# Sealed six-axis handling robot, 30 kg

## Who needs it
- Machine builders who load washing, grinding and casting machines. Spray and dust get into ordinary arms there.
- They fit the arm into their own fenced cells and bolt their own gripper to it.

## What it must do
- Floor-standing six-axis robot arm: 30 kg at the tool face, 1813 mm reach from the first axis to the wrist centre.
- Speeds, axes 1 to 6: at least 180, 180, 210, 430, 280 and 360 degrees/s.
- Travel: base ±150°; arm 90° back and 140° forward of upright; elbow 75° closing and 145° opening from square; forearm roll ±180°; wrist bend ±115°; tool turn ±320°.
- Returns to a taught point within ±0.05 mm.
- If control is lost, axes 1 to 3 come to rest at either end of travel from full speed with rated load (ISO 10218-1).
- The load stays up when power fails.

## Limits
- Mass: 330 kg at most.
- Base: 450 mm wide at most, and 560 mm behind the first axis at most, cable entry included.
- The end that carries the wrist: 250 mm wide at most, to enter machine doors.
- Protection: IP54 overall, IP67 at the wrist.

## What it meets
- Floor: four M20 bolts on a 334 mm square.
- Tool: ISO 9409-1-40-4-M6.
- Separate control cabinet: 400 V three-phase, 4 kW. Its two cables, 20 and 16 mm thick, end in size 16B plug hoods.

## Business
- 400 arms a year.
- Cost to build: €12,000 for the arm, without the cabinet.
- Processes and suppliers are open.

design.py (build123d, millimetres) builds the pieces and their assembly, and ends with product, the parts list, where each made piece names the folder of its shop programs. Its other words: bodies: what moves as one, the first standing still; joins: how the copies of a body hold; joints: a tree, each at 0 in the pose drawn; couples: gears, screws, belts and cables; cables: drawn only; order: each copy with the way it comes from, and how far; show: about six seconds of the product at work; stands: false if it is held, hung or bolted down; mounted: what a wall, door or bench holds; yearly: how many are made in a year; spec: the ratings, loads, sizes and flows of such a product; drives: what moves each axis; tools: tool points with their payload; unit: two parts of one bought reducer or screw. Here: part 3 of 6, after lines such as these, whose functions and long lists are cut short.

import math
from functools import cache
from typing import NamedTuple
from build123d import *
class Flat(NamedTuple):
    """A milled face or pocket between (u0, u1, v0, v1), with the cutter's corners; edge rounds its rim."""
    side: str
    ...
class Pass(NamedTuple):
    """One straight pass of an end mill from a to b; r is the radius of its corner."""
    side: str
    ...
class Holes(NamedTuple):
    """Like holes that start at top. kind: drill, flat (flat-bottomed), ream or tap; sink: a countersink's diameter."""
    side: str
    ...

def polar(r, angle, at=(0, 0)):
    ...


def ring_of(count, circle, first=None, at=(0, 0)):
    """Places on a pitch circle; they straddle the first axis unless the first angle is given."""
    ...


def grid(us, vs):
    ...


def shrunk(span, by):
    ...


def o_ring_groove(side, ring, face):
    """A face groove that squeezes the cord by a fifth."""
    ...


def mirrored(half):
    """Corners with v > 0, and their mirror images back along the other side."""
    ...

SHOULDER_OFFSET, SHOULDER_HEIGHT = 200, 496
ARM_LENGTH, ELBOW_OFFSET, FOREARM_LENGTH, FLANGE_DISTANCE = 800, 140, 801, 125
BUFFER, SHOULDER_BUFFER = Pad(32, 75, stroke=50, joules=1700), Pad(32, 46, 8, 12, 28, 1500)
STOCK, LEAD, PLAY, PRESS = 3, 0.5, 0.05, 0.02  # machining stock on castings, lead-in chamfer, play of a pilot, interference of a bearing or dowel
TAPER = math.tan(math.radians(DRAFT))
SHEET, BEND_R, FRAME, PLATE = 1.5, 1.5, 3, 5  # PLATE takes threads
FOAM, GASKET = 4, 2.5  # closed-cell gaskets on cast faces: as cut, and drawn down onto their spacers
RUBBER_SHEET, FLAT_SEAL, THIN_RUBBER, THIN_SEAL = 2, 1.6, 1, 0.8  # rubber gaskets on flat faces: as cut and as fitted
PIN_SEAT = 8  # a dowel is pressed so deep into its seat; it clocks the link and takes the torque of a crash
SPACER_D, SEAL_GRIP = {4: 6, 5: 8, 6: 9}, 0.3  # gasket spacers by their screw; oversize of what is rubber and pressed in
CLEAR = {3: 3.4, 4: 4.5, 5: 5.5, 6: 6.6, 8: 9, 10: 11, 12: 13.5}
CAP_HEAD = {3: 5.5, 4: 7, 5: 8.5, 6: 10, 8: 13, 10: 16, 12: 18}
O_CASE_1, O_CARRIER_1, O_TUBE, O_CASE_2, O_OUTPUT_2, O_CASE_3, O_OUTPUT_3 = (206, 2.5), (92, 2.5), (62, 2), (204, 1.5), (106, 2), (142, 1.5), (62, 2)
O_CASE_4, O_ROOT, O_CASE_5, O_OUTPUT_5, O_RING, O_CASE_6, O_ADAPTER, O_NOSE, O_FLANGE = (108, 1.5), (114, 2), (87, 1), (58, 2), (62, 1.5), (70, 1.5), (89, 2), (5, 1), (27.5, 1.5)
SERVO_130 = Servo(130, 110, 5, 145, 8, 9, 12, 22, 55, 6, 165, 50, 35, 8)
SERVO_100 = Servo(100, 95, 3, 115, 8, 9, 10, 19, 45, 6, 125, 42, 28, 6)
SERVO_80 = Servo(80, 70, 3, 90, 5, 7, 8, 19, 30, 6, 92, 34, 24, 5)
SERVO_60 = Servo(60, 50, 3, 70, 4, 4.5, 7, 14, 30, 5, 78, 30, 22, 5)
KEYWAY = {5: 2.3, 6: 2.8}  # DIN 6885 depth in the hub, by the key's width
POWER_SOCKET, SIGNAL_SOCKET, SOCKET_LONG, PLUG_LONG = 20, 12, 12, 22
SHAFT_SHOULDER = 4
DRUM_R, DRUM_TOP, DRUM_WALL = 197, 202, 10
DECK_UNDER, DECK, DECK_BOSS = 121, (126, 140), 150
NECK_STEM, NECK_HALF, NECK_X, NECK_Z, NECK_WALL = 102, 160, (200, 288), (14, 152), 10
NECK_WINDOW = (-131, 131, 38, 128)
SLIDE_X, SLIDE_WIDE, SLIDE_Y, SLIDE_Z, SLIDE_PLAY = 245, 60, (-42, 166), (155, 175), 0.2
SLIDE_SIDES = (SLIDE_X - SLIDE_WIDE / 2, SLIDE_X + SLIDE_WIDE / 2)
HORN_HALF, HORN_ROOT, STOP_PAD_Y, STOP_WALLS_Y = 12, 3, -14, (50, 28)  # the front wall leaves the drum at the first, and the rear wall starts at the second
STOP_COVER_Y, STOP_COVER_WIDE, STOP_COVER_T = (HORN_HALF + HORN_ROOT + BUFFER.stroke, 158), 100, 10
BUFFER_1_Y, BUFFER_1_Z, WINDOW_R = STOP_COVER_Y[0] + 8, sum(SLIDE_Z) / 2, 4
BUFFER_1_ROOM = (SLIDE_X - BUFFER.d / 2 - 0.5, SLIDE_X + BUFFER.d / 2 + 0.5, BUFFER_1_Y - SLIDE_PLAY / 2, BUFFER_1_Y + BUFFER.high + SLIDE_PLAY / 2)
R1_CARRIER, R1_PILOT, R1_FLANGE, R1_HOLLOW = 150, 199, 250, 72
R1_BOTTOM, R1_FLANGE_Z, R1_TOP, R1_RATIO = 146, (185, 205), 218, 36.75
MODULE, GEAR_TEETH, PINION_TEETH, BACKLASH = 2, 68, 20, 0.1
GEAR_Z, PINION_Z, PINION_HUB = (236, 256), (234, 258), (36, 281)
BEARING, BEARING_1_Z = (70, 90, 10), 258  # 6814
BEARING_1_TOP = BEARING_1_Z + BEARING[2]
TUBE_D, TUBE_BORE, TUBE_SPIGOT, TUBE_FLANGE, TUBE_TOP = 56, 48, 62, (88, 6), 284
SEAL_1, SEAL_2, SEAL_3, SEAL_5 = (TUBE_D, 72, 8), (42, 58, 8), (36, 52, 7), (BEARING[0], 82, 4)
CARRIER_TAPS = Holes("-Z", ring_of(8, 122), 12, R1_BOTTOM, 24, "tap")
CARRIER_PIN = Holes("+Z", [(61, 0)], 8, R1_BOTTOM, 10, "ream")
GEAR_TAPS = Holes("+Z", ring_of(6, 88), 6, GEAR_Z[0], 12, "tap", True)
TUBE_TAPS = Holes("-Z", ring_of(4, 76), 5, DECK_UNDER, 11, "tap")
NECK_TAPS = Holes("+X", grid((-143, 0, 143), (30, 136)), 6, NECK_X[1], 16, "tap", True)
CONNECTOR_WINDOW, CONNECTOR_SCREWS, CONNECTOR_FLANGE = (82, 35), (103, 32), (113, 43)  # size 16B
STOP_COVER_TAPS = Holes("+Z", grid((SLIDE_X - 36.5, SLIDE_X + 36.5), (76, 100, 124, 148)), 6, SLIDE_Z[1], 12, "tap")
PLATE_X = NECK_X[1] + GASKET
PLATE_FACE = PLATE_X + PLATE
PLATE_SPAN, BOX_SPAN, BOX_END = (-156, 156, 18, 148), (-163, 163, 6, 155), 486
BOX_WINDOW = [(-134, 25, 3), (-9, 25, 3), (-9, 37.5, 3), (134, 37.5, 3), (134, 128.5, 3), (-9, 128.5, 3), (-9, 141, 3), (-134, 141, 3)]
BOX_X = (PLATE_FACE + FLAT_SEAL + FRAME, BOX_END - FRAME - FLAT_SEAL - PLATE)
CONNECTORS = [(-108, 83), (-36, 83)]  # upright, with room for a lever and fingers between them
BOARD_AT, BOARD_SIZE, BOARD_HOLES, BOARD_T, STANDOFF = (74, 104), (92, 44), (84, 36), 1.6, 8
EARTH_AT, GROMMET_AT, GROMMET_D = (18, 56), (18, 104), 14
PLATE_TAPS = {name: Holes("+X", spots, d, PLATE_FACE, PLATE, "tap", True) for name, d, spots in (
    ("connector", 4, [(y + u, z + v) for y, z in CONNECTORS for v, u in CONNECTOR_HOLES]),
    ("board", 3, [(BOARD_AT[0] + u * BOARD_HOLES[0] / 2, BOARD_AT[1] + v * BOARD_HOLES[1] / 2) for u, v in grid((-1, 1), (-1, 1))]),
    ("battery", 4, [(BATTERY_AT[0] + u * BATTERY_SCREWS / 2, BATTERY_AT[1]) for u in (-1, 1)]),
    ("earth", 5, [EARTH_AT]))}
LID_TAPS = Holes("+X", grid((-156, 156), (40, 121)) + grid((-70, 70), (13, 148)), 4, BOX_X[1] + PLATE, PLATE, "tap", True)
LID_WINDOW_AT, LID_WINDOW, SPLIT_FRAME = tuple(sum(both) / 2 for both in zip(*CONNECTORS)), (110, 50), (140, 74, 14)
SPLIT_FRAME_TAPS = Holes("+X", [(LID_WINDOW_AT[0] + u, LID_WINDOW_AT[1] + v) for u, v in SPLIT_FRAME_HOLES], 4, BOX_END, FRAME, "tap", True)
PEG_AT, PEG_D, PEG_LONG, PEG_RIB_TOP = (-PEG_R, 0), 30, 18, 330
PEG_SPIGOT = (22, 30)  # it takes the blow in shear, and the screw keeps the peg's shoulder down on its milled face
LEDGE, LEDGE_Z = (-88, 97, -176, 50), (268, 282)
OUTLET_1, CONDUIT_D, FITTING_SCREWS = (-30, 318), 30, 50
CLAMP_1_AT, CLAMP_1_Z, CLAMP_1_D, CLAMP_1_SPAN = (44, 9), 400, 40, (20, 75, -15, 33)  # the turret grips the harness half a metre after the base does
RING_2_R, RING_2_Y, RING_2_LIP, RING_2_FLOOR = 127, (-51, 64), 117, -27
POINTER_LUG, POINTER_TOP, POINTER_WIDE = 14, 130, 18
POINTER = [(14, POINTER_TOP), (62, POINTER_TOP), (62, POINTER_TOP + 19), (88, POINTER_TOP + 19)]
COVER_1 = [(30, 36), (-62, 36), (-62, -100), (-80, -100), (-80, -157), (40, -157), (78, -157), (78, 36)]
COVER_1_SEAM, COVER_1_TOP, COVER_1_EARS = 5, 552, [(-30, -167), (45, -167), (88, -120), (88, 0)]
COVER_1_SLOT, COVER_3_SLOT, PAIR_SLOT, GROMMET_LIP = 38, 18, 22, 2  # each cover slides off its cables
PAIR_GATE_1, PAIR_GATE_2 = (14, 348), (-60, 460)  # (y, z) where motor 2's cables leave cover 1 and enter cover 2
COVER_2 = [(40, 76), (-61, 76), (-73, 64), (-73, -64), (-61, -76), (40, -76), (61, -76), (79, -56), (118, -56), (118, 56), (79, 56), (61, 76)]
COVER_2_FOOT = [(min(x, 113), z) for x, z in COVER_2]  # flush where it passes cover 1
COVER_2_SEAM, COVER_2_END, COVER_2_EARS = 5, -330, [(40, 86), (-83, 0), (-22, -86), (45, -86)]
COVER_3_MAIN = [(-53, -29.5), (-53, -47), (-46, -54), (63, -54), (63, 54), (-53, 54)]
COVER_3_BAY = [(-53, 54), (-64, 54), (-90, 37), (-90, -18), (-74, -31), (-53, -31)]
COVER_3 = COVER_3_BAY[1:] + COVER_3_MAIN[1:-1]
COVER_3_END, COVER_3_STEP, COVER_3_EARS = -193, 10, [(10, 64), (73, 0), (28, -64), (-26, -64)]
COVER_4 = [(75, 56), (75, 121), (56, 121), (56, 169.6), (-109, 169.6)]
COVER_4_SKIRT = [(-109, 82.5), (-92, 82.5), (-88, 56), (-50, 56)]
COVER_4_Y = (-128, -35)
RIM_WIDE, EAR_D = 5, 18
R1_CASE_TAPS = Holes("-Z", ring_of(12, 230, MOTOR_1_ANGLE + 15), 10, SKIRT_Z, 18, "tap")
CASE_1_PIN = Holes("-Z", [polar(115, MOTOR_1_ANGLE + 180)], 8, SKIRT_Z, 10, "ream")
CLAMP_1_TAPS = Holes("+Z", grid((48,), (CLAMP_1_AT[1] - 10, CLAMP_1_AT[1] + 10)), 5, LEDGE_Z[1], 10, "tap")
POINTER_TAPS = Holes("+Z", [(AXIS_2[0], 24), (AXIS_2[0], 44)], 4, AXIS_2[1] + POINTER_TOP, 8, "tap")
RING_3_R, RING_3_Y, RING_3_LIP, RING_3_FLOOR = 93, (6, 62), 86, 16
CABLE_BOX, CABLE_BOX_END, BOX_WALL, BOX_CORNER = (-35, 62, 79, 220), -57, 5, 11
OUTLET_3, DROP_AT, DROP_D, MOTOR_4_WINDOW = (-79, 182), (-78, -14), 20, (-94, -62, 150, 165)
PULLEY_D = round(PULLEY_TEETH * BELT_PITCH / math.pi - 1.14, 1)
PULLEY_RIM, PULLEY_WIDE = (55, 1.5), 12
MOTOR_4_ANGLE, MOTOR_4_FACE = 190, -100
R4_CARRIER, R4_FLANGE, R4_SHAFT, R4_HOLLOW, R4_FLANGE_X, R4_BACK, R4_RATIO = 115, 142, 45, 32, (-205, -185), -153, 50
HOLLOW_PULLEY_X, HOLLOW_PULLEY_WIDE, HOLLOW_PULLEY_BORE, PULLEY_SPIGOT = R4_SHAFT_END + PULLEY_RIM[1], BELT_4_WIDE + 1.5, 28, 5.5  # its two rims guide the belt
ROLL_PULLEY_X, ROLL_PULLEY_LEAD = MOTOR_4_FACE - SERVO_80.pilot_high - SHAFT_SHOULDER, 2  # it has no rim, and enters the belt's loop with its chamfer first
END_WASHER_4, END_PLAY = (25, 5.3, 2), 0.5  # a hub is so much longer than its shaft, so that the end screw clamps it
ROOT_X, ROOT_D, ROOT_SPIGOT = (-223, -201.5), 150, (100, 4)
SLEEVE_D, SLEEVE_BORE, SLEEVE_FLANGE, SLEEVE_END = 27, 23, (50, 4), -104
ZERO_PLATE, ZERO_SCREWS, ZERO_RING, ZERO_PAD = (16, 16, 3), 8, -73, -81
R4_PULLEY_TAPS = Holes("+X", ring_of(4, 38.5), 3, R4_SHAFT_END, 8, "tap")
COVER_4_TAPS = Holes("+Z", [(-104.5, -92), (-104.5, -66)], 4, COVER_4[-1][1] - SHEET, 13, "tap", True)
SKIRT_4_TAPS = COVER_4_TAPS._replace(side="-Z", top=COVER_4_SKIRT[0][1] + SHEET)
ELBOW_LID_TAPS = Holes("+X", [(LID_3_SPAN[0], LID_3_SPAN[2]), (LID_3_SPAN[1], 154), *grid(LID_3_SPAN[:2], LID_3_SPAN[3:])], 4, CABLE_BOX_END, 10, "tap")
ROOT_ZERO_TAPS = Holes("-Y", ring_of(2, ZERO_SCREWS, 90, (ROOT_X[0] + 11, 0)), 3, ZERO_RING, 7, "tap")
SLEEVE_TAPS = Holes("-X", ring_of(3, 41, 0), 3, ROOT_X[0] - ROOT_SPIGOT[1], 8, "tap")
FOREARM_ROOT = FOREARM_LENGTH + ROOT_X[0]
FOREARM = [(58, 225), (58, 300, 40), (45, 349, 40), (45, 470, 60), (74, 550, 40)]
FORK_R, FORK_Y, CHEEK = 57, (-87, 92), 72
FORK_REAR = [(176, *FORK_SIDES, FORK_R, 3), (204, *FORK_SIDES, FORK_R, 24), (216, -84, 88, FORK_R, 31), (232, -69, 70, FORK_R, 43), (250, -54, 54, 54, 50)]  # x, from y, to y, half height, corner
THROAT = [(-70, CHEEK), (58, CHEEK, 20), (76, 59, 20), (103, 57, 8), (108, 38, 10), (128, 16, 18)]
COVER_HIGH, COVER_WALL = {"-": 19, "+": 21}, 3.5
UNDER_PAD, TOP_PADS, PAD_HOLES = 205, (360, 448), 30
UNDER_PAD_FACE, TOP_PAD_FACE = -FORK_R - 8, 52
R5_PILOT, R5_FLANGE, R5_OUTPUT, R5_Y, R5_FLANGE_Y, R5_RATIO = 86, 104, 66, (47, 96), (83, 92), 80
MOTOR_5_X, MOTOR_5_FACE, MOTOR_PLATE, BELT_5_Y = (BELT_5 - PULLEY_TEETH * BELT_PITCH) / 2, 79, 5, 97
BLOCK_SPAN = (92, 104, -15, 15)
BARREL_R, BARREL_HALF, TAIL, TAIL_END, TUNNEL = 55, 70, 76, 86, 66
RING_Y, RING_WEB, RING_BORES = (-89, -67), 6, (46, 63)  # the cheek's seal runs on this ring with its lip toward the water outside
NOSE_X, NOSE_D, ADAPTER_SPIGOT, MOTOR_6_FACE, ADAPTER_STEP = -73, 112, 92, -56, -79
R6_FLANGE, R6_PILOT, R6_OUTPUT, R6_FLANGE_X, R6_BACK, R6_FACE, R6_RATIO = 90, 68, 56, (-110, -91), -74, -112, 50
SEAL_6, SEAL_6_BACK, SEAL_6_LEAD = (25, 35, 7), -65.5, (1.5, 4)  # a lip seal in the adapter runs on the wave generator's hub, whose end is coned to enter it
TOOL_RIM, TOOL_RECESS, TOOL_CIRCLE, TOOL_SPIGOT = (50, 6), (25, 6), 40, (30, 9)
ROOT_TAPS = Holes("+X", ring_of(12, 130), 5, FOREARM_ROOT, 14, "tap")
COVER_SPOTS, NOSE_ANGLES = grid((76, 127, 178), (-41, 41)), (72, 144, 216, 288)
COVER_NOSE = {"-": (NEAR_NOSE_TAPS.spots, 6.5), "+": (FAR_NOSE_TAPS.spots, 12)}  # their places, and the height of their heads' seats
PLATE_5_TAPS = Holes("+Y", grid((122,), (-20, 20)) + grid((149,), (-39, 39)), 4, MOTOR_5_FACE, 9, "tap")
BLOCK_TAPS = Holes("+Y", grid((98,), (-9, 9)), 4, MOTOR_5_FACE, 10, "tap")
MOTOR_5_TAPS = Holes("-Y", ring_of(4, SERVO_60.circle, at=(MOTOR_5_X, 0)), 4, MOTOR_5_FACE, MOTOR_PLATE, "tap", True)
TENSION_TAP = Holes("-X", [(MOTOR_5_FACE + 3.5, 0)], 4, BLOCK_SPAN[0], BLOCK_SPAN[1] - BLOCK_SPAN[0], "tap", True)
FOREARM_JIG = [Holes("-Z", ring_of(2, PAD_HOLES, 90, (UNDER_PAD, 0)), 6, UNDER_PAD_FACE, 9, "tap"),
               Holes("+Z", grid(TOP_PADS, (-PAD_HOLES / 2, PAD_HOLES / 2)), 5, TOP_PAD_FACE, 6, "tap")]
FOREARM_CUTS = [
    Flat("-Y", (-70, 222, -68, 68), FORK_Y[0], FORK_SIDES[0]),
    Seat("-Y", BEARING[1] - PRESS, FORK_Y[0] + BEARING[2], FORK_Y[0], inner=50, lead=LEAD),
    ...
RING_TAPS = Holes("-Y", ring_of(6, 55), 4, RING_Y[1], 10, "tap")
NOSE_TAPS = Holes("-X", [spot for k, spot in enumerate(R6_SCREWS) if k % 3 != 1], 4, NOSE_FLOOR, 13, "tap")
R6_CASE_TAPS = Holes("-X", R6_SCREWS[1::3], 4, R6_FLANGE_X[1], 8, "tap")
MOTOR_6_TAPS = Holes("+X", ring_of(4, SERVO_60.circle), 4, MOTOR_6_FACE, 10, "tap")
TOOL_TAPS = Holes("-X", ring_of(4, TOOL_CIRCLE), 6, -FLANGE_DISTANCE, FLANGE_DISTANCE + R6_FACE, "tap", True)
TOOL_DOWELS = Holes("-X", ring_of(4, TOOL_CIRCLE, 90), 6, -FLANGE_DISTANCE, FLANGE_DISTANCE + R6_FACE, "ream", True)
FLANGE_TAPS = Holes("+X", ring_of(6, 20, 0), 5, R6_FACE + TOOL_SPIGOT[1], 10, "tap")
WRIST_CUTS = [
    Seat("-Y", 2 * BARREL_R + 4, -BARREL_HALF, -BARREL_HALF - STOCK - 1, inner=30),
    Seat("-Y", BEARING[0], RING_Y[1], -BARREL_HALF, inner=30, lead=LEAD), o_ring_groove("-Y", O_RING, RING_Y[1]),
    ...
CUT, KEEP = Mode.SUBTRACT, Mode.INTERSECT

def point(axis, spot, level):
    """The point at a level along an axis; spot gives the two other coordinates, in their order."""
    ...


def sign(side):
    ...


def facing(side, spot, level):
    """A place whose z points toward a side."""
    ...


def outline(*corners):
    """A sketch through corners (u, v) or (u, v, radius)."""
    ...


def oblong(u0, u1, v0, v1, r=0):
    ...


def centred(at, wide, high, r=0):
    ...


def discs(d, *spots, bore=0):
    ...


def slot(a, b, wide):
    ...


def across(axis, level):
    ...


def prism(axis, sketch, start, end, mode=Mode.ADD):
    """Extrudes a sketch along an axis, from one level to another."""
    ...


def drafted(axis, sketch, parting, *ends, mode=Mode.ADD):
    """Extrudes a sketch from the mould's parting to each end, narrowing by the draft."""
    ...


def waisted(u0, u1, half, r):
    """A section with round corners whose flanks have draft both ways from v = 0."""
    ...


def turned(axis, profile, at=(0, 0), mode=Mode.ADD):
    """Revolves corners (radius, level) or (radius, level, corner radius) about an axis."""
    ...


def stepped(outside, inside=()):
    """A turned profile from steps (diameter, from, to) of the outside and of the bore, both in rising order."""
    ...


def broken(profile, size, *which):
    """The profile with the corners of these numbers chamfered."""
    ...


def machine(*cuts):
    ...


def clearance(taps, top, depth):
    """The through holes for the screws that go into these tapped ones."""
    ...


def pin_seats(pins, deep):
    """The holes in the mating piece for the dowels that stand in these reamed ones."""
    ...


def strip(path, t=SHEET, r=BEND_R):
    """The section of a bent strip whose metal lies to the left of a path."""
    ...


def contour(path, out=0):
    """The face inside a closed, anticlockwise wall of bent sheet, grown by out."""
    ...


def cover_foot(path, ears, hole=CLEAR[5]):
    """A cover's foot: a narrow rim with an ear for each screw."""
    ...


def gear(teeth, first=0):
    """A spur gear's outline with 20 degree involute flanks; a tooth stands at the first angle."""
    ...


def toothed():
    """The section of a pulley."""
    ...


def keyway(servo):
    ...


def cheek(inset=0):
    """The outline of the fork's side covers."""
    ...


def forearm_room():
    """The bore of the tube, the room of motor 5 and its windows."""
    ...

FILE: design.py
@cache
def forearm_casting():
    (near, far), root = FORK_Y, FOREARM_ROOT + STOCK
    rear = [across("X", x) * waisted(*section) for x, *section in FORK_REAR]
    with BuildPart() as part:
        prism("X", waisted(*FORK_REAR[0][1:]), -FORK_R - 1, FORK_REAR[0][0])
        prism("Y", outline(*mirrored([(-FORK_R, FORK_R, FORK_R), (200, FORK_R)])), -100, 100, KEEP)
        loft(rear[:2], ruled=True)  # the corners follow the covers, then round off into the tube
        loft(rear[1:])
        for end in (-FORK_R - 1, FORK_R + 1):
            drafted("Z", offset(outline(*mirrored(THROAT)), abs(end) * TAPER, kind=Kind.INTERSECTION, mode=Mode.PRIVATE), end, 0, mode=CUT)
        turned("X", [(0, FOREARM[0][1]), (FORK_R - 4, FOREARM[0][1]), (FOREARM[0][0], FORK_REAR[-1][0] - 5), *FOREARM[1:], (FOREARM[-1][0], root), (0, root)])
        drafted("Z", centred((UNDER_PAD, 0), 18, PAD_HOLES + 18, 8), -FORK_R + 3, UNDER_PAD_FACE)
        for x in TOP_PADS:
            drafted("Z", slot(*ring_of(2, PAD_HOLES, 90, (x, 0)), 15), 34, TOP_PAD_FACE)
        add(forearm_room(), mode=CUT)
        prism("Y", discs(SEAL_5[1] - 2 * STOCK), near - 5, 0, CUT)
        prism("Y", discs(R5_PILOT - 2 * STOCK), 0, far + 5, CUT)
    return part.part


@cache
def make_forearm():
    with BuildPart() as part:
        add(forearm_casting())
        machine(*FOREARM_JIG, *FOREARM_CUTS)
    return part.part


def cover_bosses(nose, out):
    """A boss round each screw of a fork cover, joined to its rim."""
    with BuildSketch() as sketch:
        add([slot((x, z), (x, math.copysign(out, z)), 11) for x, z in COVER_SPOTS])
        add([slot(at, polar(out, angle), 11) for at, angle in zip(nose, NOSE_ANGLES)])
    return sketch.sketch


@cache
def fork_cover_casting(side):
    """A fork cover, with its joint face at y = 0."""
    way, high = sign(side + "Y"), COVER_HIGH[side]
    with BuildPart() as part:
        drafted("Y", cheek(), -way * STOCK, way * high)
        fillet(part.faces().sort_by(Axis.Y)[-(way > 0)].edges(), 11)
        with BuildPart(mode=CUT) as room:
            prism("Y", cheek(COVER_WALL), -way * 5, way * (high - COVER_WALL))
            fillet(room.faces().sort_by(Axis.Y)[-(way > 0)].edges(), 7.5)
            prism("Y", cover_bosses(COVER_NOSE[side][0], FORK_R + 4), -way * 5, way * high, CUT)
    return part.part


def fork_cover_cuts(side):
    """The joint face, and the holes for screws that end flush or sunk."""
    way, high, (spots, seat) = sign(side + "Y"), COVER_HIGH[side], COVER_NOSE[side]
    return [Flat("+-"[way > 0] + "Y", (-70, 222, -68, 68), 0, -way * STOCK), Holes(side + "Y", COVER_SPOTS, CLEAR[4], way * high, high, through=True, sink=9.2),
            Holes(side + "Y", spots, CLEAR[4], way * high, high, through=True), Holes(side + "Y", spots, 7.5, way * high, high - seat, "flat")]


def fork_cover(side):
    with BuildPart() as part:
        add(fork_cover_casting(side))
        machine(*fork_cover_cuts(side))
    return part.part


def make_cable_cover():
    return fork_cover("-")


def make_belt_cover():
    return fork_cover("+")


@cache
def wrist_casting():
    wide, nose = BARREL_HALF + STOCK, NOSE_X - STOCK
    with BuildPart() as part:
        prism("Y", discs(2 * BARREL_R), -wide - 1, wide + 1)
        turned("X", [(0, nose - 1), (NOSE_D / 2, nose - 1), (NOSE_D / 2, -58, 20), (BARREL_R - 3, -38, 30), (BARREL_R - 5, 0), (0, 0)])
        fillet(part.edges(Select.NEW), 8)
        with BuildPart() as tail:  # shell over motor 6
            prism("X", waisted(-TAIL / 2, TAIL / 2, TAIL / 2, 16), 0, TAIL_END + 1)
            fillet(tail.faces().sort_by(Axis.X)[-1].edges(), 8)
        drafted("Z", oblong(nose - 1, TAIL_END, -wide - 1, wide + 1), 0, -60, 60, mode=KEEP)
        with BuildPart(mode=CUT):
            prism("X", centred((0, 0), TUNNEL, TUNNEL, 11), nose - 1, TAIL_END - 6)
            prism("X", discs(ADAPTER_SPIGOT - 2 * STOCK), nose - 1, MOTOR_6_FACE - STOCK)
            prism("Y", discs(RING_BORES[0] - 2 * STOCK), -wide - 1, 0)
            prism("Y", discs(R5_PILOT - 4), 54, wide + 1)
    return part.part


@cache
def make_wrist_body():
    with BuildPart() as part:
        add(wrist_casting())
        machine(*WRIST_CUTS)
    return part.part


TUBE_PROFILE = broken(stepped([(TUBE_FLANGE[0], DECK_UNDER - TUBE_FLANGE[1], DECK_UNDER), (TUBE_SPIGOT - PLAY, DECK_UNDER, DECK_UNDER + 8), (TUBE_D, DECK_UNDER + 8, TUBE_TOP)],
                              [(TUBE_BORE, DECK_UNDER - TUBE_FLANGE[1], TUBE_TOP)]), 1, 3, 5, 6, 7)
TUBE_HOLES = clearance(TUBE_TAPS, DECK_UNDER - TUBE_FLANGE[1], TUBE_FLANGE[1])


def make_cable_tube():
    with BuildPart() as part:
        turned("Z", TUBE_PROFILE)
        machine(TUBE_HOLES)
    return part.part


GEAR_WEB, GEAR_BORE, GEAR_HUB_TOP = 246, 60, BEARING_1_TOP - 1
GEAR_PROFILE = broken(stepped([(MODULE * (GEAR_TEETH + 2), *GEAR_Z), (BEARING[0] + 6, GEAR_Z[1], BEARING_1_Z), (BEARING[0] + PRESS, BEARING_1_Z, GEAR_HUB_TOP)],
                              [(GEAR_BORE + 6, GEAR_Z[0], GEAR_Z[0] + 4), (GEAR_BORE, GEAR_Z[0] + 4, GEAR_HUB_TOP)]), LEAD, 5, 9)
GEAR_HOLES = [clearance(GEAR_TAPS, GEAR_Z[1], GEAR_Z[1] - GEAR_Z[0]), GEAR_TAPS._replace(d=11, top=GEAR_Z[1], depth=GEAR_Z[1] - GEAR_WEB, kind="flat", through=False)]


def make_centre_gear():
    with BuildPart() as part:
        prism("Z", gear(GEAR_TEETH), *GEAR_Z)
        with BuildPart():
            turned("Z", GEAR_PROFILE)
            prism("Z", discs(BEARING[0] + 20), GEAR_Z[0], GEAR_HUB_TOP, KEEP)
        turned("Z", stepped([(GEAR_BORE + 6, GEAR_Z[0], GEAR_Z[0] + 4), (GEAR_BORE, GEAR_Z[0] + 4, GEAR_HUB_TOP)]), mode=CUT)
        machine(*GEAR_HOLES)
    return part.part


PINION_PROFILE = broken(stepped([(MODULE * (PINION_TEETH + 2), *PINION_Z), (PINION_HUB[0] - 2, PINION_Z[1], PINION_HUB[1])], [(SERVO_130.shaft, PINION_Z[0], PINION_HUB[1])]), LEAD, 3, 4)


def make_pinion():
    with BuildPart() as part:
        prism("Z", gear(PINION_TEETH), *PINION_Z)
        turned("Z", [(0, PINION_Z[1]), *PINION_PROFILE[2:5], (0, PINION_HUB[1])])
        turned("Z", [(0, PINION_HUB[1]), *PINION_PROFILE[5:], (0, PINION_Z[0])], mode=CUT)
        prism("Z", keyway(SERVO_130), PINION_Z[0], PINION_HUB[1], CUT)
    return part.part


PEG_SEAT = -7
PEG_PROFILE = broken(stepped([(PEG_D, -PEG_LONG, 0), (PEG_SPIGOT[0] - PLAY / 2, 0, PEG_SPIGOT[1])], [(17, -PEG_LONG, PEG_SEAT), (CLEAR[10], PEG_SEAT, PEG_SPIGOT[1])]), 1, 0, 3)


def make_stop_peg():
    """The dark striker under the turret's front."""
    with BuildPart() as part:
        turned("Z", PEG_PROFILE)
    return part.part


SLIDE_TOP, SLIDE_NOSE = SLIDE_Z[1] - SLIDE_PLAY, SLIDE_Y[0] + 4
SLIDE_WINDOW = Flat("+Z", BUFFER_1_ROOM, SLIDE_Z[0] - 1, SLIDE_TOP, WINDOW_R)
WINDOW_RELIEFS = [Pass("+Z", (x, end), (x, end + way * 2 * WINDOW_R), 2 * WINDOW_R, SLIDE_WINDOW.floor, SLIDE_TOP)
                  for x in shrunk(BUFFER_1_ROOM, WINDOW_R)[:2] for end, way in zip(BUFFER_1_ROOM[2:], (1, -1))]


def make_stop_slide():
    """A mitred bar with a horn for the peg, and a window whose corners are relieved for the buffer's caps."""
    (x0, x1), (near, far) = SLIDE_SIDES, SLIDE_Y
    with BuildPart() as part:
        prism("X", outline((SLIDE_NOSE, SLIDE_Z[0]), (far, SLIDE_Z[0]), (far, SLIDE_TOP), (HORN_HALF, SLIDE_TOP, HORN_ROOT), (HORN_HALF, DRUM_TOP), (-HORN_HALF, DRUM_TOP),
                           (-HORN_HALF, SLIDE_TOP, HORN_ROOT), (SLIDE_NOSE, SLIDE_TOP)), x0, x1)
        prism("Z", outline((x0, near), (x1, near), (x1, near + SLIDE_WIDE)), SLIDE_Z[0], DRUM_TOP, CUT)
        machine(SLIDE_WINDOW, *WINDOW_RELIEFS)
    return part.part


STOP_COVER_POCKET = Flat("-Z", BUFFER_1_ROOM, BUFFER_1_Z + BUFFER.d / 2 + SLIDE_PLAY, SLIDE_Z[1], WINDOW_R)
STOP_COVER_HOLES = clearance(STOP_COVER_TAPS, SLIDE_Z[1] + STOP_COVER_T, STOP_COVER_T)._replace(sink=13.6)


def make_stop_cover():
    """It holds the slide down and takes half of the buffer's force; the peg passes over its sunk screws."""
    with BuildPart() as part:
        prism("Z", oblong(SLIDE_X - STOP_COVER_WIDE / 2, SLIDE_X + STOP_COVER_WIDE / 2, *STOP_COVER_Y), SLIDE_Z[1], STOP_COVER_HOLES.top)
        machine(STOP_COVER_POCKET, STOP_COVER_HOLES)
    return part.part


ROOT_FRONT = ROOT_X[0] - ROOT_SPIGOT[1]
ROOT_PROFILE = broken(stepped([(ROOT_SPIGOT[0] - PLAY, ROOT_FRONT, ROOT_X[0]), (ROOT_D, *ROOT_X)],
                              [(SLEEVE_D + 0.1, ROOT_FRONT, ROOT_X[0] + 10), (100, ROOT_X[0] + 10, R4_FLANGE_X[0]), (R4_FLANGE + PLAY, R4_FLANGE_X[0], ROOT_X[1])]), LEAD, 0, 2, 3, 4)
ROOT_HOLES = clearance(ROOT_TAPS, R4_FLANGE_X[0], R4_FLANGE_X[0] - ROOT_X[0])
ROOT_FLAT = Flat("-Y", (ROOT_X[0] - 14, ROOT_X[1] + 14, -30, 30), ZERO_RING, -ROOT_D / 2 - 1)
ROOT_GROOVE = o_ring_groove("-X", O_ROOT, ROOT_X[0])


def make_root_ring():
    """The white band at the forearm's root."""
    with BuildPart() as part:
        turned("X", ROOT_PROFILE)
        machine(ROOT_HOLES, ROOT_GROOVE, SLEEVE_TAPS, ROOT_FLAT, ROOT_ZERO_TAPS)
    return part.part


SLEEVE_PROFILE = broken(stepped([(SLEEVE_FLANGE[0], ROOT_FRONT - SLEEVE_FLANGE[1], ROOT_FRONT), (SLEEVE_D, ROOT_FRONT, SLEEVE_END)],
                                [(SLEEVE_BORE, ROOT_FRONT - SLEEVE_FLANGE[1], SLEEVE_END)]), 0.8, 3, 4, 5)
SLEEVE_HOLES = clearance(SLEEVE_TAPS, ROOT_FRONT - SLEEVE_FLANGE[1], SLEEVE_FLANGE[1])


def make_cable_sleeve():
    with BuildPart() as part:
        turned("X", SLEEVE_PROFILE)
        machine(SLEEVE_HOLES)
    return part.part


SET_SCREW_AT = (PULLEY_WIDE + PULLEY_RIM[1]) / 2
SET_SCREW_TAP = Holes("+X", [(0, SET_SCREW_AT)], 4, PULLEY_D / 2, PULLEY_D / 2 - 8, "tap", True)
HOLLOW_PULLEY_HOLES = Holes("+Z", R4_PULLEY_TAPS.spots, CLEAR[3], HOLLOW_PULLEY_WIDE, HOLLOW_PULLEY_WIDE, through=True)
ROLL_PULLEY_WIDE, ROLL_PULLEY_HUB = ROLL_PULLEY_X - HOLLOW_PULLEY_X + ROLL_PULLEY_LEAD, ROLL_PULLEY_X - MOTOR_4_FACE + SERVO_80.shaft_long + END_PLAY
HOLLOW_PULLEY_PROFILE = broken(stepped([(R4_HOLLOW - PRESS, -PULLEY_SPIGOT, 0), (PULLEY_D, 0, HOLLOW_PULLEY_WIDE)], [(HOLLOW_PULLEY_BORE, -PULLEY_SPIGOT, HOLLOW_PULLEY_WIDE)]), LEAD, 0, 3)
ROLL_PULLEY_PROFILE = broken(broken(stepped([(PULLEY_D, 0, ROLL_PULLEY_WIDE)], [(SERVO_80.shaft, 0, ROLL_PULLEY_HUB), (END_WASHER_4[0] + 2, ROLL_PULLEY_HUB, ROLL_PULLEY_WIDE)]), LEAD, 5), ROLL_PULLEY_LEAD, 1)
WRIST_PULLEY_PROFILE = broken(stepped([(PULLEY_RIM[0], 0, PULLEY_RIM[1]), (PULLEY_D, PULLEY_RIM[1], PULLEY_WIDE)], [(SERVO_60.shaft, 0, PULLEY_WIDE)]), LEAD, 4, 5)


def make_hollow_pulley():
    """Its spigot centres it in the bore of reducer 4's input shaft."""
    with BuildPart() as part:
        turned("Z", HOLLOW_PULLEY_PROFILE)
        prism("Z", toothed(), -PULLEY_SPIGOT, HOLLOW_PULLEY_WIDE, KEEP)
        machine(HOLLOW_PULLEY_HOLES)
    return part.part

def make_roll_pulley():
    """A sunk washer and the shaft's end screw clamp it against the shaft's shoulder."""
    with BuildPart() as part:
        turned("Z", ROLL_PULLEY_PROFILE)
        prism("Z", toothed(), 0, ROLL_PULLEY_WIDE, KEEP)
        prism("Z", keyway(SERVO_80), 0, ROLL_PULLEY_WIDE, CUT)
    return part.part


def make_wrist_pulley():
    """It has one rim, and a set screw over its key."""
    with BuildPart() as part:
        prism("Z", toothed(), PULLEY_RIM[1], PULLEY_WIDE)
        prism("Z", discs(PULLEY_RIM[0]), 0, PULLEY_RIM[1])
        turned("Z", [(0, 0), (0, PULLEY_WIDE), *WRIST_PULLEY_PROFILE[4:]], mode=CUT)
        prism("Z", keyway(SERVO_60), 0, PULLEY_WIDE, CUT)
        machine(SET_SCREW_TAP)
    return part.part


RING_STEP, RING_FIT = FORK_Y[0] - 0.3, 0.03  # reducer 5 locates the wrist, so the ring floats in its bearing
RING_PROFILE = broken(stepped([(BEARING[0] + 6, RING_Y[0], RING_STEP), (BEARING[0] - RING_FIT, RING_STEP, RING_Y[1])],
                              [(RING_BORES[1], RING_Y[0], RING_Y[1] - RING_WEB), (RING_BORES[0], RING_Y[1] - RING_WEB, RING_Y[1])]), LEAD, 0, 3, 4, 5, 7)
RING_HOLES = clearance(RING_TAPS, RING_Y[1] - RING_WEB, RING_WEB)


def make_hollow_ring():
    with BuildPart() as part:
        turned("Y", RING_PROFILE)
        machine(RING_HOLES)
    return part.part


ADAPTER_GROOVE = (O_ADAPTER[0], -68, -65.35)
ADAPTER_PROFILE = [
    (R6_PILOT / 2 + LEAD, R6_FLANGE_X[1]), (48, R6_FLANGE_X[1]), (53, R6_FLANGE_X[1] + 5), (53, ADAPTER_STEP - 1), (NOSE_D / 2 - 1, ADAPTER_STEP - 1), (NOSE_D / 2, ADAPTER_STEP),
    (NOSE_D / 2, NOSE_X - 1), (NOSE_D / 2 - 1, NOSE_X), *[(d / 2, x) for d, *xs in (
        (ADAPTER_SPIGOT - PLAY, NOSE_X, ADAPTER_GROOVE[1]), ADAPTER_GROOVE, (ADAPTER_SPIGOT - PLAY, ADAPTER_GROOVE[2], MOTOR_6_FACE - 1)) for x in xs],
    (ADAPTER_SPIGOT / 2 - 1, MOTOR_6_FACE), (SERVO_60.pilot / 2 + LEAD, MOTOR_6_FACE), (SERVO_60.pilot / 2, MOTOR_6_FACE - LEAD), (SERVO_60.pilot / 2, MOTOR_6_FACE - 4),
    (SEAL_6[1] / 2 - 2.5, MOTOR_6_FACE - 4), (SEAL_6[1] / 2 - 2.5, SEAL_6_BACK), (SEAL_6[1] / 2, SEAL_6_BACK), (SEAL_6[1] / 2, R6_BACK + 1 + LEAD), (SEAL_6[1] / 2 + LEAD, R6_BACK + 1),
    (R6_PILOT / 2, R6_BACK + 1), (R6_PILOT / 2, R6_FLANGE_X[1] + LEAD)]
ADAPTER_HOLES = [clearance(NOSE_TAPS, R6_FLANGE_X[1], MOTOR_6_FACE - R6_FLANGE_X[1]), R6_CASE_TAPS, MOTOR_6_TAPS,
                 NOSE_TAPS._replace(side="+X", d=7.2, top=MOTOR_6_FACE, depth=0.7, kind="flat")]  # an O-ring round each nose screw


def make_wrist_adapter():
    """The white stepped ring behind reducer 6."""
    with BuildPart() as part:
        turned("X", ADAPTER_PROFILE)
        machine(*ADAPTER_HOLES)
    return part.part


FLANGE_STEP, FLANGE_BACK, FLANGE_GROOVE = -FLANGE_DISTANCE + TOOL_RIM[1], FLANGE_TAPS.top, (O_FLANGE[0], R6_FACE + 4, R6_FACE + 6)
FLANGE_PROFILE = broken([*stepped([(TOOL_RIM[0], -FLANGE_DISTANCE, FLANGE_STEP), (R6_OUTPUT, FLANGE_STEP, R6_FACE), (TOOL_SPIGOT[0] - PLAY, R6_FACE, FLANGE_GROOVE[1]), FLANGE_GROOVE,
                                   (TOOL_SPIGOT[0] - PLAY, FLANGE_GROOVE[2], FLANGE_BACK)])[:-1],
                         (0, TOOL_RECESS[1] - FLANGE_DISTANCE), (TOOL_RECESS[0] / 2, TOOL_RECESS[1] - FLANGE_DISTANCE), (TOOL_RECESS[0] / 2, -FLANGE_DISTANCE)], LEAD, 0, 2, 9, 13)
FLANGE_NOTCH = Pass("+X", (0, R6_OUTPUT / 2 + 0.5), (0, R6_OUTPUT / 2 + 4), 3, FLANGE_STEP - 0.2, R6_FACE)  # it faces a line on the reducer when axis 6 stands at zero


def make_tool_flange():
    """The dark end of the arm. Six screws hold it from behind and one dowel clocks it; the hole opposite, at the notch, is the tool's."""
    with BuildPart() as part:
        turned("X", FLANGE_PROFILE)
        machine(TOOL_TAPS, TOOL_DOWELS, FLANGE_TAPS, FLANGE_NOTCH)
    return part.part


BLOCK_HIGH = 8
BLOCK_HOLES = clearance(BLOCK_TAPS, MOTOR_5_FACE + BLOCK_HIGH, BLOCK_HIGH)


def make_tension_block():
    with BuildPart() as part:
        prism("Y", oblong(*BLOCK_SPAN), MOTOR_5_FACE, MOTOR_5_FACE + BLOCK_HIGH)
        machine(BLOCK_HOLES, TENSION_TAP)
    return part.part


# ---------------------------------------------------------------- sheet pieces
def flat(axis, start, thick, sketch, *windows):
    """A flat piece with its windows."""
    with BuildPart() as part:
        prism(axis, sketch, start, start + thick)
        for window in windows:
            prism(axis, window, start, start + thick, CUT)
    return part.part


def wall(axis, path, start, end, *windows, t=SHEET, r=BEND_R):
    """A bent strip; each window is (axis, sketch, from, to)."""
    with BuildPart() as part:
        prism(axis, strip(path, t, r), start, end)
        for window in windows:
            prism(*window, CUT)
    return part.part


def gasket(axis, start, fitted, thick, sketch, *windows):
    """A gasket as cut, in the middle of the narrower gap that begins at start."""
    return flat(axis, start + (fitted - thick) / 2, thick, sketch, *windows)


PLATE_5_FRONT = 114


def motor_plate_blank():
    back = MOTOR_5_X + 31
    return flat("Y", MOTOR_5_FACE, MOTOR_PLATE, outline(*mirrored([(PLATE_5_FRONT, 31, 4), (139, 31, 2), (139, 45.5, 5), (159, 45.5, 5), (159, 31, 2), (back, 31, 4)])),
                discs(SERVO_60.pilot + 0.3, (MOTOR_5_X, 0)), *[slot((x - 2, z), (x + 2, z), CLEAR[4]) for x, z in PLATE_5_TAPS.spots])


def make_motor_plate():
    """Motor 5 slides with it to tension the belt."""
    with BuildPart() as part:
        add(motor_plate_blank())
        machine(MOTOR_5_TAPS)
    return part.part


def neck_screws():
    return discs(CLEAR[6], *NECK_TAPS.spots)


def connector_plate_blank():
    return flat("X", PLATE_X, PLATE, oblong(*PLATE_SPAN, 4), neck_screws(), discs(GROMMET_D, GROMMET_AT), *[centred(at, *CONNECTOR_WINDOW[::-1], 2) for at in CONNECTORS])


def make_connector_plate():
    with BuildPart() as part:
        add(connector_plate_blank())
        machine(*PLATE_TAPS.values())
    return part.part


def make_neck_gasket():
    return gasket("X", NECK_X[1], GASKET, FOAM, oblong(*PLATE_SPAN, 4), discs(SPACER_D[6], *NECK_TAPS.spots), oblong(*NECK_WINDOW, 6))


def make_plate_gasket():
    return gasket("X", PLATE_FACE, FLAT_SEAL, RUBBER_SHEET, oblong(*PLATE_SPAN, 4), neck_screws(), outline(*BOX_WINDOW))


def make_box_front():
    return flat("X", PLATE_FACE + FLAT_SEAL, FRAME, oblong(*BOX_SPAN, BEND_R + SHEET), neck_screws(), outline(*BOX_WINDOW))


BOX_HOOD = [(BOX_SPAN[1], BOX_SPAN[2] + SHEET), (BOX_SPAN[1], BOX_SPAN[3]), (BOX_SPAN[0], BOX_SPAN[3]), (BOX_SPAN[0], BOX_SPAN[2] + SHEET)]


def make_box_hood():
    return wall("X", BOX_HOOD, *BOX_X)


def make_box_floor():
    return flat("Z", BOX_SPAN[2], SHEET, oblong(*BOX_X, *BOX_SPAN[:2]))


def box_back_blank():
    return flat("X", BOX_X[1], PLATE, oblong(*BOX_SPAN, BEND_R + SHEET), oblong(*shrunk(BOX_SPAN, 13), 4))


def make_box_back():
    with BuildPart() as part:
        add(box_back_blank())
        machine(LID_TAPS)
    return part.part


def make_box_gasket():
    return gasket("X", LID_TAPS.top, FLAT_SEAL, RUBBER_SHEET, oblong(*BOX_SPAN, BEND_R + SHEET), oblong(*shrunk(BOX_SPAN, 13), 4), discs(CLEAR[4], *LID_TAPS.spots))


def box_lid_blank():
    return flat("X", LID_TAPS.top + FLAT_SEAL, FRAME, oblong(*BOX_SPAN, BEND_R + SHEET), discs(CLEAR[4], *LID_TAPS.spots), centred(LID_WINDOW_AT, *LID_WINDOW, 4))


def make_box_lid():
    with BuildPart() as part:
        add(box_lid_blank())
        machine(SPLIT_FRAME_TAPS)
    return part.part


HARNESS_BRACKET = [(CLAMP_1_TAPS.spots[0][0] - 8, LEDGE_Z[1] + FRAME), (CLAMP_1_SPAN[1] - FRAME, LEDGE_Z[1] + FRAME), (CLAMP_1_SPAN[1] - FRAME, CLAMP_1_Z - FRAME), (CLAMP_1_SPAN[0], CLAMP_1_Z - FRAME)][::-1]


def make_harness_bracket():
    """It stands beside the tube of axis 1 and carries the harness's clamp."""
    return wall("Y", HARNESS_BRACKET, *CLAMP_1_SPAN[2:], ("Z", discs(CLEAR[5], *CLAMP_1_TAPS.spots), LEDGE_Z[1], LEDGE_Z[1] + FRAME),
                ("Z", discs(CLAMP_1_D, CLAMP_1_AT), CLAMP_1_Z - FRAME, CLAMP_1_Z), t=FRAME, r=FRAME)


def make_hollow_rim():
    return flat("Z", 0, PULLEY_RIM[1], discs(PULLEY_RIM[0]), discs(R4_HOLLOW + 2 * PLAY), discs(CLEAR[3], *R4_PULLEY_TAPS.spots))


COVER_1_ROOT = LEDGE_Z[1] + GASKET + FRAME
COVER_2_ROOT = RING_2_FLOOR - GASKET - FRAME
COVER_3_ROOT = RING_3_FLOOR - GASKET - FRAME
COVER_1_FRONT, COVER_1_BACK = COVER_1[:COVER_1_SEAM + 1], COVER_1[COVER_1_SEAM:] + COVER_1[:1]
COVER_2_FRONT, COVER_2_BACK = COVER_2[:COVER_2_SEAM + 1], COVER_2[COVER_2_SEAM:] + COVER_2[:1]
COVER_1_WALL, COVER_1_SIDE, COVER_2_SIDE = COVER_1[0][1], COVER_1[1][0], COVER_2[8][0]
BAY_SLOPE = [point("Y", corner, DROP_AT[1] - 4) for corner in COVER_3_BAY[1:3]]
COVER_3_GATE = Location(Plane((BAY_SLOPE[0] + BAY_SLOPE[1]) / 2, (0, 1, 0), (BAY_SLOPE[1] - BAY_SLOPE[0]).cross(Vector(0, -1, 0))))  # z points out, x toward the foot
COVER_1_GATE = Location(Plane(point("Y", OUTLET_1, COVER_1_WALL), (0, 0, -1), (0, 1, 0)))
SIDE_GATE = Location(Plane(point("X", PAIR_GATE_1, COVER_1_SIDE), (0, 0, -1), (-1, 0, 0)))
COVER_2_GATE = Location(Plane((COVER_2_SIDE, PAIR_GATE_2[0], PAIR_GATE_2[1] - SHOULDER_HEIGHT), (0, 1, 0), (1, 0, 0)))
GATE_1_LONG, GATE_3_LONG = OUTLET_1[1] - COVER_1_ROOT, COVER_3_ROOT - BAY_SLOPE[0].Y
SIDE_GATE_LONG, GATE_2_LONG = PAIR_GATE_1[1] - COVER_1_ROOT, COVER_2_ROOT - PAIR_GATE_2[0]
DROP_CABLES = [(8, -4), (6, 5)]  # diameter and place of motor 3's cables


def gate(wide, long):
    """A round-ended slot that is open toward +x."""
    return outline((-wide / 2, -wide / 2, wide / 2), (long, -wide / 2), (long, wide / 2), (-wide / 2, wide / 2, wide / 2))


def slotted(piece, place, wide, long):
    """A cover's wall with the slot for its slide-in grommet."""
    with BuildPart() as part:
        add(piece)
        extrude(place * gate(wide, long + 1), 2 * SHEET, both=True, mode=CUT)
    return part.part


def parted(foot, place, wide, long):
    """A cover's foot, open where the grommet and its lips pass."""
    with BuildPart() as part:
        add(foot)
        extrude(place * centred((long + FRAME / 2, 0), 2 * FRAME, wide + 2 * GROMMET_LIP + 0.4), RIM_WIDE + 2, both=True, mode=CUT)
    return part.part


def make_cover_1_front():
    front = slotted(wall("Z", COVER_1_FRONT, COVER_1_ROOT, COVER_1_TOP - SHEET), COVER_1_GATE, COVER_1_SLOT, GATE_1_LONG)
    return slotted(front, SIDE_GATE, PAIR_SLOT, SIDE_GATE_LONG)


def make_cover_1_back():
    return wall("Z", COVER_1_BACK, COVER_1_ROOT, COVER_1_TOP - SHEET)


def make_cover_1_top():
    return flat("Z", COVER_1_TOP - SHEET, SHEET, contour(COVER_1))


def cover_1_feet():
    """The two gates part a corner from the foot."""
    foot = parted(flat("Z", LEDGE_Z[1] + GASKET, FRAME, cover_foot(COVER_1, COVER_1_EARS)), COVER_1_GATE, COVER_1_SLOT, GATE_1_LONG)
    return parted(foot, SIDE_GATE, PAIR_SLOT, SIDE_GATE_LONG).solids().sort_by(SortBy.VOLUME)


def make_cover_1_foot():
    return cover_1_feet()[-1]


def make_cover_1_corner():
    return cover_1_feet()[0]


def make_cover_1_gasket():
    return gasket("Z", LEDGE_Z[1], GASKET, FOAM, cover_foot(COVER_1, COVER_1_EARS, SPACER_D[5]))


def make_cover_2_front():
    return wall("Y", COVER_2_FRONT, COVER_2_END + SHEET, COVER_2_ROOT)


def make_cover_2_back():
    return slotted(wall("Y", COVER_2_BACK, COVER_2_END + SHEET, COVER_2_ROOT), COVER_2_GATE, PAIR_SLOT, GATE_2_LONG)


def make_cover_2_end():
    return flat("Y", COVER_2_END, SHEET, contour(COVER_2))


def make_cover_2_foot():
    return parted(flat("Y", COVER_2_ROOT, FRAME, cover_foot(COVER_2_FOOT, COVER_2_EARS)), COVER_2_GATE, PAIR_SLOT, GATE_2_LONG)


def make_cover_2_gasket():
    return gasket("Y", RING_2_FLOOR - GASKET, GASKET, FOAM, cover_foot(COVER_2_FOOT, COVER_2_EARS, SPACER_D[5]))


def make_cover_3_body():
    return wall("Y", COVER_3_MAIN, COVER_3_END + SHEET, COVER_3_ROOT)


def make_cover_3_bay():
    return slotted(wall("Y", COVER_3_BAY, COVER_3_END + COVER_3_STEP + SHEET, COVER_3_ROOT), COVER_3_GATE, COVER_3_SLOT, GATE_3_LONG)


def make_cover_3_end():
    return flat("Y", COVER_3_END, SHEET, contour(COVER_3_MAIN[1:]))


def make_cover_3_bay_end():
    return flat("Y", COVER_3_END + COVER_3_STEP, SHEET, outline(COVER_3_BAY[0], *[(*c, BEND_R + SHEET) for c in COVER_3_BAY[1:-1]], COVER_3_BAY[-1]))


def make_cover_3_riser():
    (x, low), high = COVER_3_MAIN[0], COVER_3_MAIN[-1][1] - SHEET
    return flat("X", x, SHEET, oblong(COVER_3_END + SHEET, COVER_3_END + COVER_3_STEP + SHEET, low, high))


def make_cover_3_foot():
    return parted(flat("Y", COVER_3_ROOT, FRAME, cover_foot(COVER_3, COVER_3_EARS)), COVER_3_GATE, COVER_3_SLOT, GATE_3_LONG)


def make_cover_3_gasket():
    return gasket("Y", RING_3_FLOOR - GASKET, GASKET, FOAM, cover_foot(COVER_3, COVER_3_EARS, SPACER_D[5]))


def make_cover_4_hood():
    return wall("Y", COVER_4, COVER_4_Y[0] + SHEET, COVER_4_Y[1] - SHEET, ("Z", discs(CLEAR[4], *COVER_4_TAPS.spots), 160, 175))


def make_cover_4_skirt():
    return wall("Y", COVER_4_SKIRT, COVER_4_Y[0] + SHEET, COVER_4_Y[1] - SHEET, ("Z", discs(CLEAR[4], *SKIRT_4_TAPS.spots), 80, 90))


def make_cover_4_side():
    return flat("Y", COVER_4_Y[0], SHEET, contour(COVER_4 + COVER_4_SKIRT))


def make_cover_4_inner():
    lid, low, ((x0, z0), (x1, z1)) = CABLE_BOX_END + GASKET + FRAME + 4, CABLE_BOX[2] - 2, COVER_4_SKIRT[1:3]
    return flat("Y", COVER_4_Y[1] - SHEET, SHEET, contour(COVER_4[:-1] + [(lid, COVER_4[-1][1]), (lid, low), (x0 + (x1 - x0) * (low - z0) / (z1 - z0), low)] + COVER_4_SKIRT[2:]))


def make_elbow_lid():
    return flat("X", CABLE_BOX_END + GASKET, FRAME, oblong(*CABLE_BOX, 8), discs(CLEAR[4], *ELBOW_LID_TAPS.spots))


def make_elbow_gasket():
    return gasket("X", CABLE_BOX_END, GASKET, FOAM, oblong(*CABLE_BOX, 8), discs(SPACER_D[4], *ELBOW_LID_TAPS.spots), oblong(*shrunk(CABLE_BOX, 11), 8))


def cheek_gasket(side):
    """It follows its cover's rim and bosses, and closes round each screw."""
    nose = COVER_NOSE[side][0]
    with BuildSketch() as sketch:
        add(cheek())
        add(cheek(COVER_WALL), mode=CUT)
        add(cover_bosses(nose, FORK_R + 4))
        add(cheek(), mode=KEEP)
        add(discs(CLEAR[4], *COVER_SPOTS, *nose), mode=CUT)
    return gasket("Y", 0, THIN_SEAL, THIN_RUBBER, sketch.sketch)


def make_fork_gasket():
    return cheek_gasket("-")


def make_belt_gasket():
    return cheek_gasket("+")


def make_zero_plate():
    """Its notch faces that of its twin when axis 4 stands at zero."""
    x, y = ZERO_PLATE[0] / 2, ZERO_PLATE[1] / 2 + 1
    return flat("Z", 0, ZERO_PLATE[2], outline((-x, -y, 1), (x, -y, 1), (x, -1.5), (x - 1.5, 0), (x, 1.5), (x, y, 1), (-x, y, 1)), discs(CLEAR[3], *ring_of(2, ZERO_SCREWS, 90)))


def make_zero_pointer():
    """The dark bent pointer on the shoulder ring, with a notch in its tip."""
    holes = discs(CLEAR[4], *[(0, y) for _, y in POINTER_TAPS.spots])
    tip, high = POINTER[-1]
    return wall("X", POINTER, -POINTER_WIDE / 2, POINTER_WIDE / 2, ("Z", holes, POINTER_TOP - 1, POINTER_TOP + 3), ("Z", outline((-3, tip + 1), (0, tip - 2), (3, tip + 1)), high - 1, high + 3))


def make_battery_board():
    """It feeds the six encoders' backup lines."""
    return flat("Z", 0, BOARD_T, centred((0, 0), *BOARD_SIZE, 2), discs(3.2, *grid(*[(-v / 2, v / 2) for v in BOARD_HOLES])))


# ---------------------------------------------------------------- bought pieces
def spun(axis, profile, *cuts):
    """A round piece with its holes."""
    with BuildPart() as part:
        turned(axis, profile)
        if cuts:
            machine(*cuts)
    return part.part


def tube(axis, d, bore, start, end):
    return spun(axis, stepped([(d, start, end)], [(bore, start, end)] if bore else ()))


def o_ring_place(side, ring, face, at=(0, 0)):
    return facing(side, at, face - sign(side) * 0.4 * ring[1])


def make_o_ring(bore, cord):
    with BuildPart() as part:
        Torus((bore + cord) / 2, cord / 2)
    return part.part


def make_screw(standard, d, long):
    with BuildPart() as part:
        shank = [(0, -long), (0.4 * d, -long), (d / 2, 0.1 * d - long)]
        head, top = {"ISO4762": ([(d / 2, 0), (CAP_HEAD.get(d, 0) / 2, 0), (CAP_HEAD.get(d, 0) / 2, 0.9 * d), (0.45 * CAP_HEAD.get(d, 0), d)], d),
                     "ISO7380": ([(d / 2, 0), (0.95 * d, 0), (0.95 * d, 0.1 * d), (0.75 * d, 0.38 * d), (0.42 * d, 0.55 * d)], 0.55 * d),
                     "ISO10642": ([(d / 2, -0.62 * d), (1.12 * d, 0)], 0), "ISO4026": ([(d / 2, 0)], 0)}[standard]
        turned("Z", [*shank, *head, (0, top)])
        with BuildSketch(Plane.XY.offset(top)):
            RegularPolygon({"ISO4762": 0.4, "ISO4026": 0.25}.get(standard, 0.3) * d, 6, major_radius=False)
        extrude(amount=-0.45 * d, mode=CUT)
    return part.part


def servo_section(servo):
    """The square frame with its corners taken off for the screws."""
    half, corner = servo.frame / 2, (servo.circle - CAP_HEAD[servo.screw] - 2 * (servo.hole - servo.screw) - 1) / 2 * math.sqrt(2) - servo.frame / 2
    return outline(*[(*c, 2) for c in ((half, corner), (corner, half), (-corner, half), (-half, corner), (-half, -corner), (-corner, -half), (corner, -half), (half, -corner))])


def servo_sockets(servo):
    """Power and signal sockets of the large motors: (thread, level, where it starts). They point toward +x."""
    return ((POWER_SOCKET, 18 - servo.stator, servo.frame / 2), (SIGNAL_SOCKET, -servo.stator - servo.brake - servo.encoder / 2, servo.frame / 3))


def shaft_tap(servo):
    return Holes("+Z", [(0, 0)], servo.end_screw, servo.shaft_long, 20 if servo in MOTOR_RINGS else 13, "tap")


MOTOR_RINGS = {SERVO_130: (80, 2), SERVO_100: (70, 2)}

def make_stator(servo):
    """The frame with its winding, front bearing and flange. The flange's face is z = 0, and the shaft points up."""
    with BuildPart() as part:
        prism("Z", centred((0, 0), servo.frame, servo.frame, servo.frame / 12 + 5 * (servo is SERVO_60)), -servo.flange, 0)
        prism("Z", servo_section(servo), -servo.stator, -servo.flange)
        turned("Z", broken(stepped([(servo.pilot - PLAY, 0, servo.pilot_high)]), 0.4, 1))
        turned("Z", stepped([(servo.shaft + 0.1, -servo.stator, 14 - servo.stator), (servo.frame / 2 + 1, 14 - servo.stator, -20), (servo.shaft + 3.1, -20, servo.pilot_high)]), mode=CUT)
        prism("Z", discs(servo.hole, *ring_of(4, servo.circle)), -servo.flange, 0, CUT)
        if servo in MOTOR_RINGS:
            d, level, start = servo_sockets(servo)[0]
            prism("X", discs(d, (0, level)), start - 1, start + SOCKET_LONG)
            machine(o_ring_groove("+Z", MOTOR_RINGS[servo], servo.pilot_high))
    return part.part


def make_rotor(servo):
    """Shaft with its key, magnet core, brake disc and code disc."""
    brake, code = -servo.stator - servo.brake / 2, -servo.stator - servo.brake - servo.encoder / 2
    with BuildPart() as part:
        turned("Z", broken(stepped([(servo.frame / 2.6, code - 1, code + 1), (8, code + 1, brake - 2), (servo.frame / 1.6, brake - 2, brake + 2), (servo.shaft, brake + 2, 16 - servo.stator),
                                    (servo.frame / 2, 16 - servo.stator, -22), (servo.shaft + 3, -22, servo.pilot_high + SHAFT_SHOULDER),
                                    (servo.shaft, servo.pilot_high + SHAFT_SHOULDER, servo.shaft_long)]), LEAD, 13))
        prism("X", slot((0, servo.shaft_long * 0.42), (0, servo.shaft_long - 5), servo.key), 0, servo.shaft / 2 + KEYWAY[servo.key] - 0.3)
        machine(shaft_tap(servo))
    return part.part


def make_brake(servo):
    back, mid = -servo.stator - servo.brake, -servo.stator - servo.brake / 2
    with BuildPart() as part:
        prism("Z", servo_section(servo), back, -servo.stator)
        turned("Z", stepped([(10, back, mid - 2.3), (servo.frame / 1.6 + 2, mid - 2.3, mid + 2.3), (servo.shaft + 2, mid + 2.3, -servo.stator)]), mode=CUT)
    return part.part


def make_encoder(servo):
    front = -servo.stator - servo.brake
    with BuildPart() as part:
        turned("Z", [(0, front - servo.encoder), (servo.frame / 3, front - servo.encoder, 3), (servo.frame / 3, front), (0, front)])
        if servo in MOTOR_RINGS:
            d, level, start = servo_sockets(servo)[1]
            prism("X", discs(d, (0, level)), start - 3, start + SOCKET_LONG)
        prism("Z", discs(servo.frame / 2.6 + 4), front - servo.encoder / 2 - 3, front, CUT)
    return part.part


def make_plug(thread):
    """A keyed round plug with its coupling nut, seated on a socket whose end is z = 0."""
    # Its angled back shell is drawn straight
    return spun("Z", broken(stepped([(thread + 6, -8, PLUG_LONG - 8)], [(thread, -8, 0)])[:2] + [(0, PLUG_LONG - 8), (0, 0), (thread / 2, 0), (thread / 2, -8)], 2, 1))


def make_reducer_1_carrier():
    return spun("Z", broken(stepped([(R1_CARRIER - PLAY, R1_BOTTOM, R1_TOP)], [(R1_HOLLOW, R1_BOTTOM, R1_TOP)]), 1, 0), CARRIER_TAPS, pin_seats(CARRIER_PIN, PIN_SEAT),
                o_ring_groove("-Z", O_CARRIER_1, R1_BOTTOM))


def make_reducer_1_case():
    low, (under, over) = DECK_BOSS + 3, R1_FLANGE_Z
    return spun("Z", broken(stepped([(R1_PILOT, low, under), (R1_FLANGE, under, over), (R1_PILOT - PLAY, over, R1_TOP)], [(R1_CARRIER + PLAY, low, R1_TOP)]), 1, 0, 5),
                clearance(R1_CASE_TAPS, under, over - under), pin_seats(CASE_1_PIN, PIN_SEAT), o_ring_groove("+Z", O_CASE_1, over))


def make_reducer_1_sun():
    flange = GEAR_Z[0] - GEAR_TAPS.depth
    return spun("Z", stepped([(R1_HOLLOW - 0.1, 170, flange), (104, flange, GEAR_Z[0]), (GEAR_BORE + 6 - PLAY, GEAR_Z[0], GEAR_Z[0] + 3)], [(GEAR_BORE, 170, GEAR_Z[0] + 3)]), GEAR_TAPS)


def cycloid_case(pilot, flange, output, span, flange_y, taps, pin, ring):
    end = span[1] - 7
    return spun("Y", broken(stepped([(pilot - PLAY, span[0], flange_y[0]), (flange, *flange_y), (pilot, flange_y[1], end)], [(output + PLAY, span[0], end)]), 1, 0, 5),
                clearance(taps, flange_y[1], flange_y[1] - flange_y[0]), pin_seats(pin, PIN_SEAT), o_ring_groove("-Y", ring, flange_y[0]))
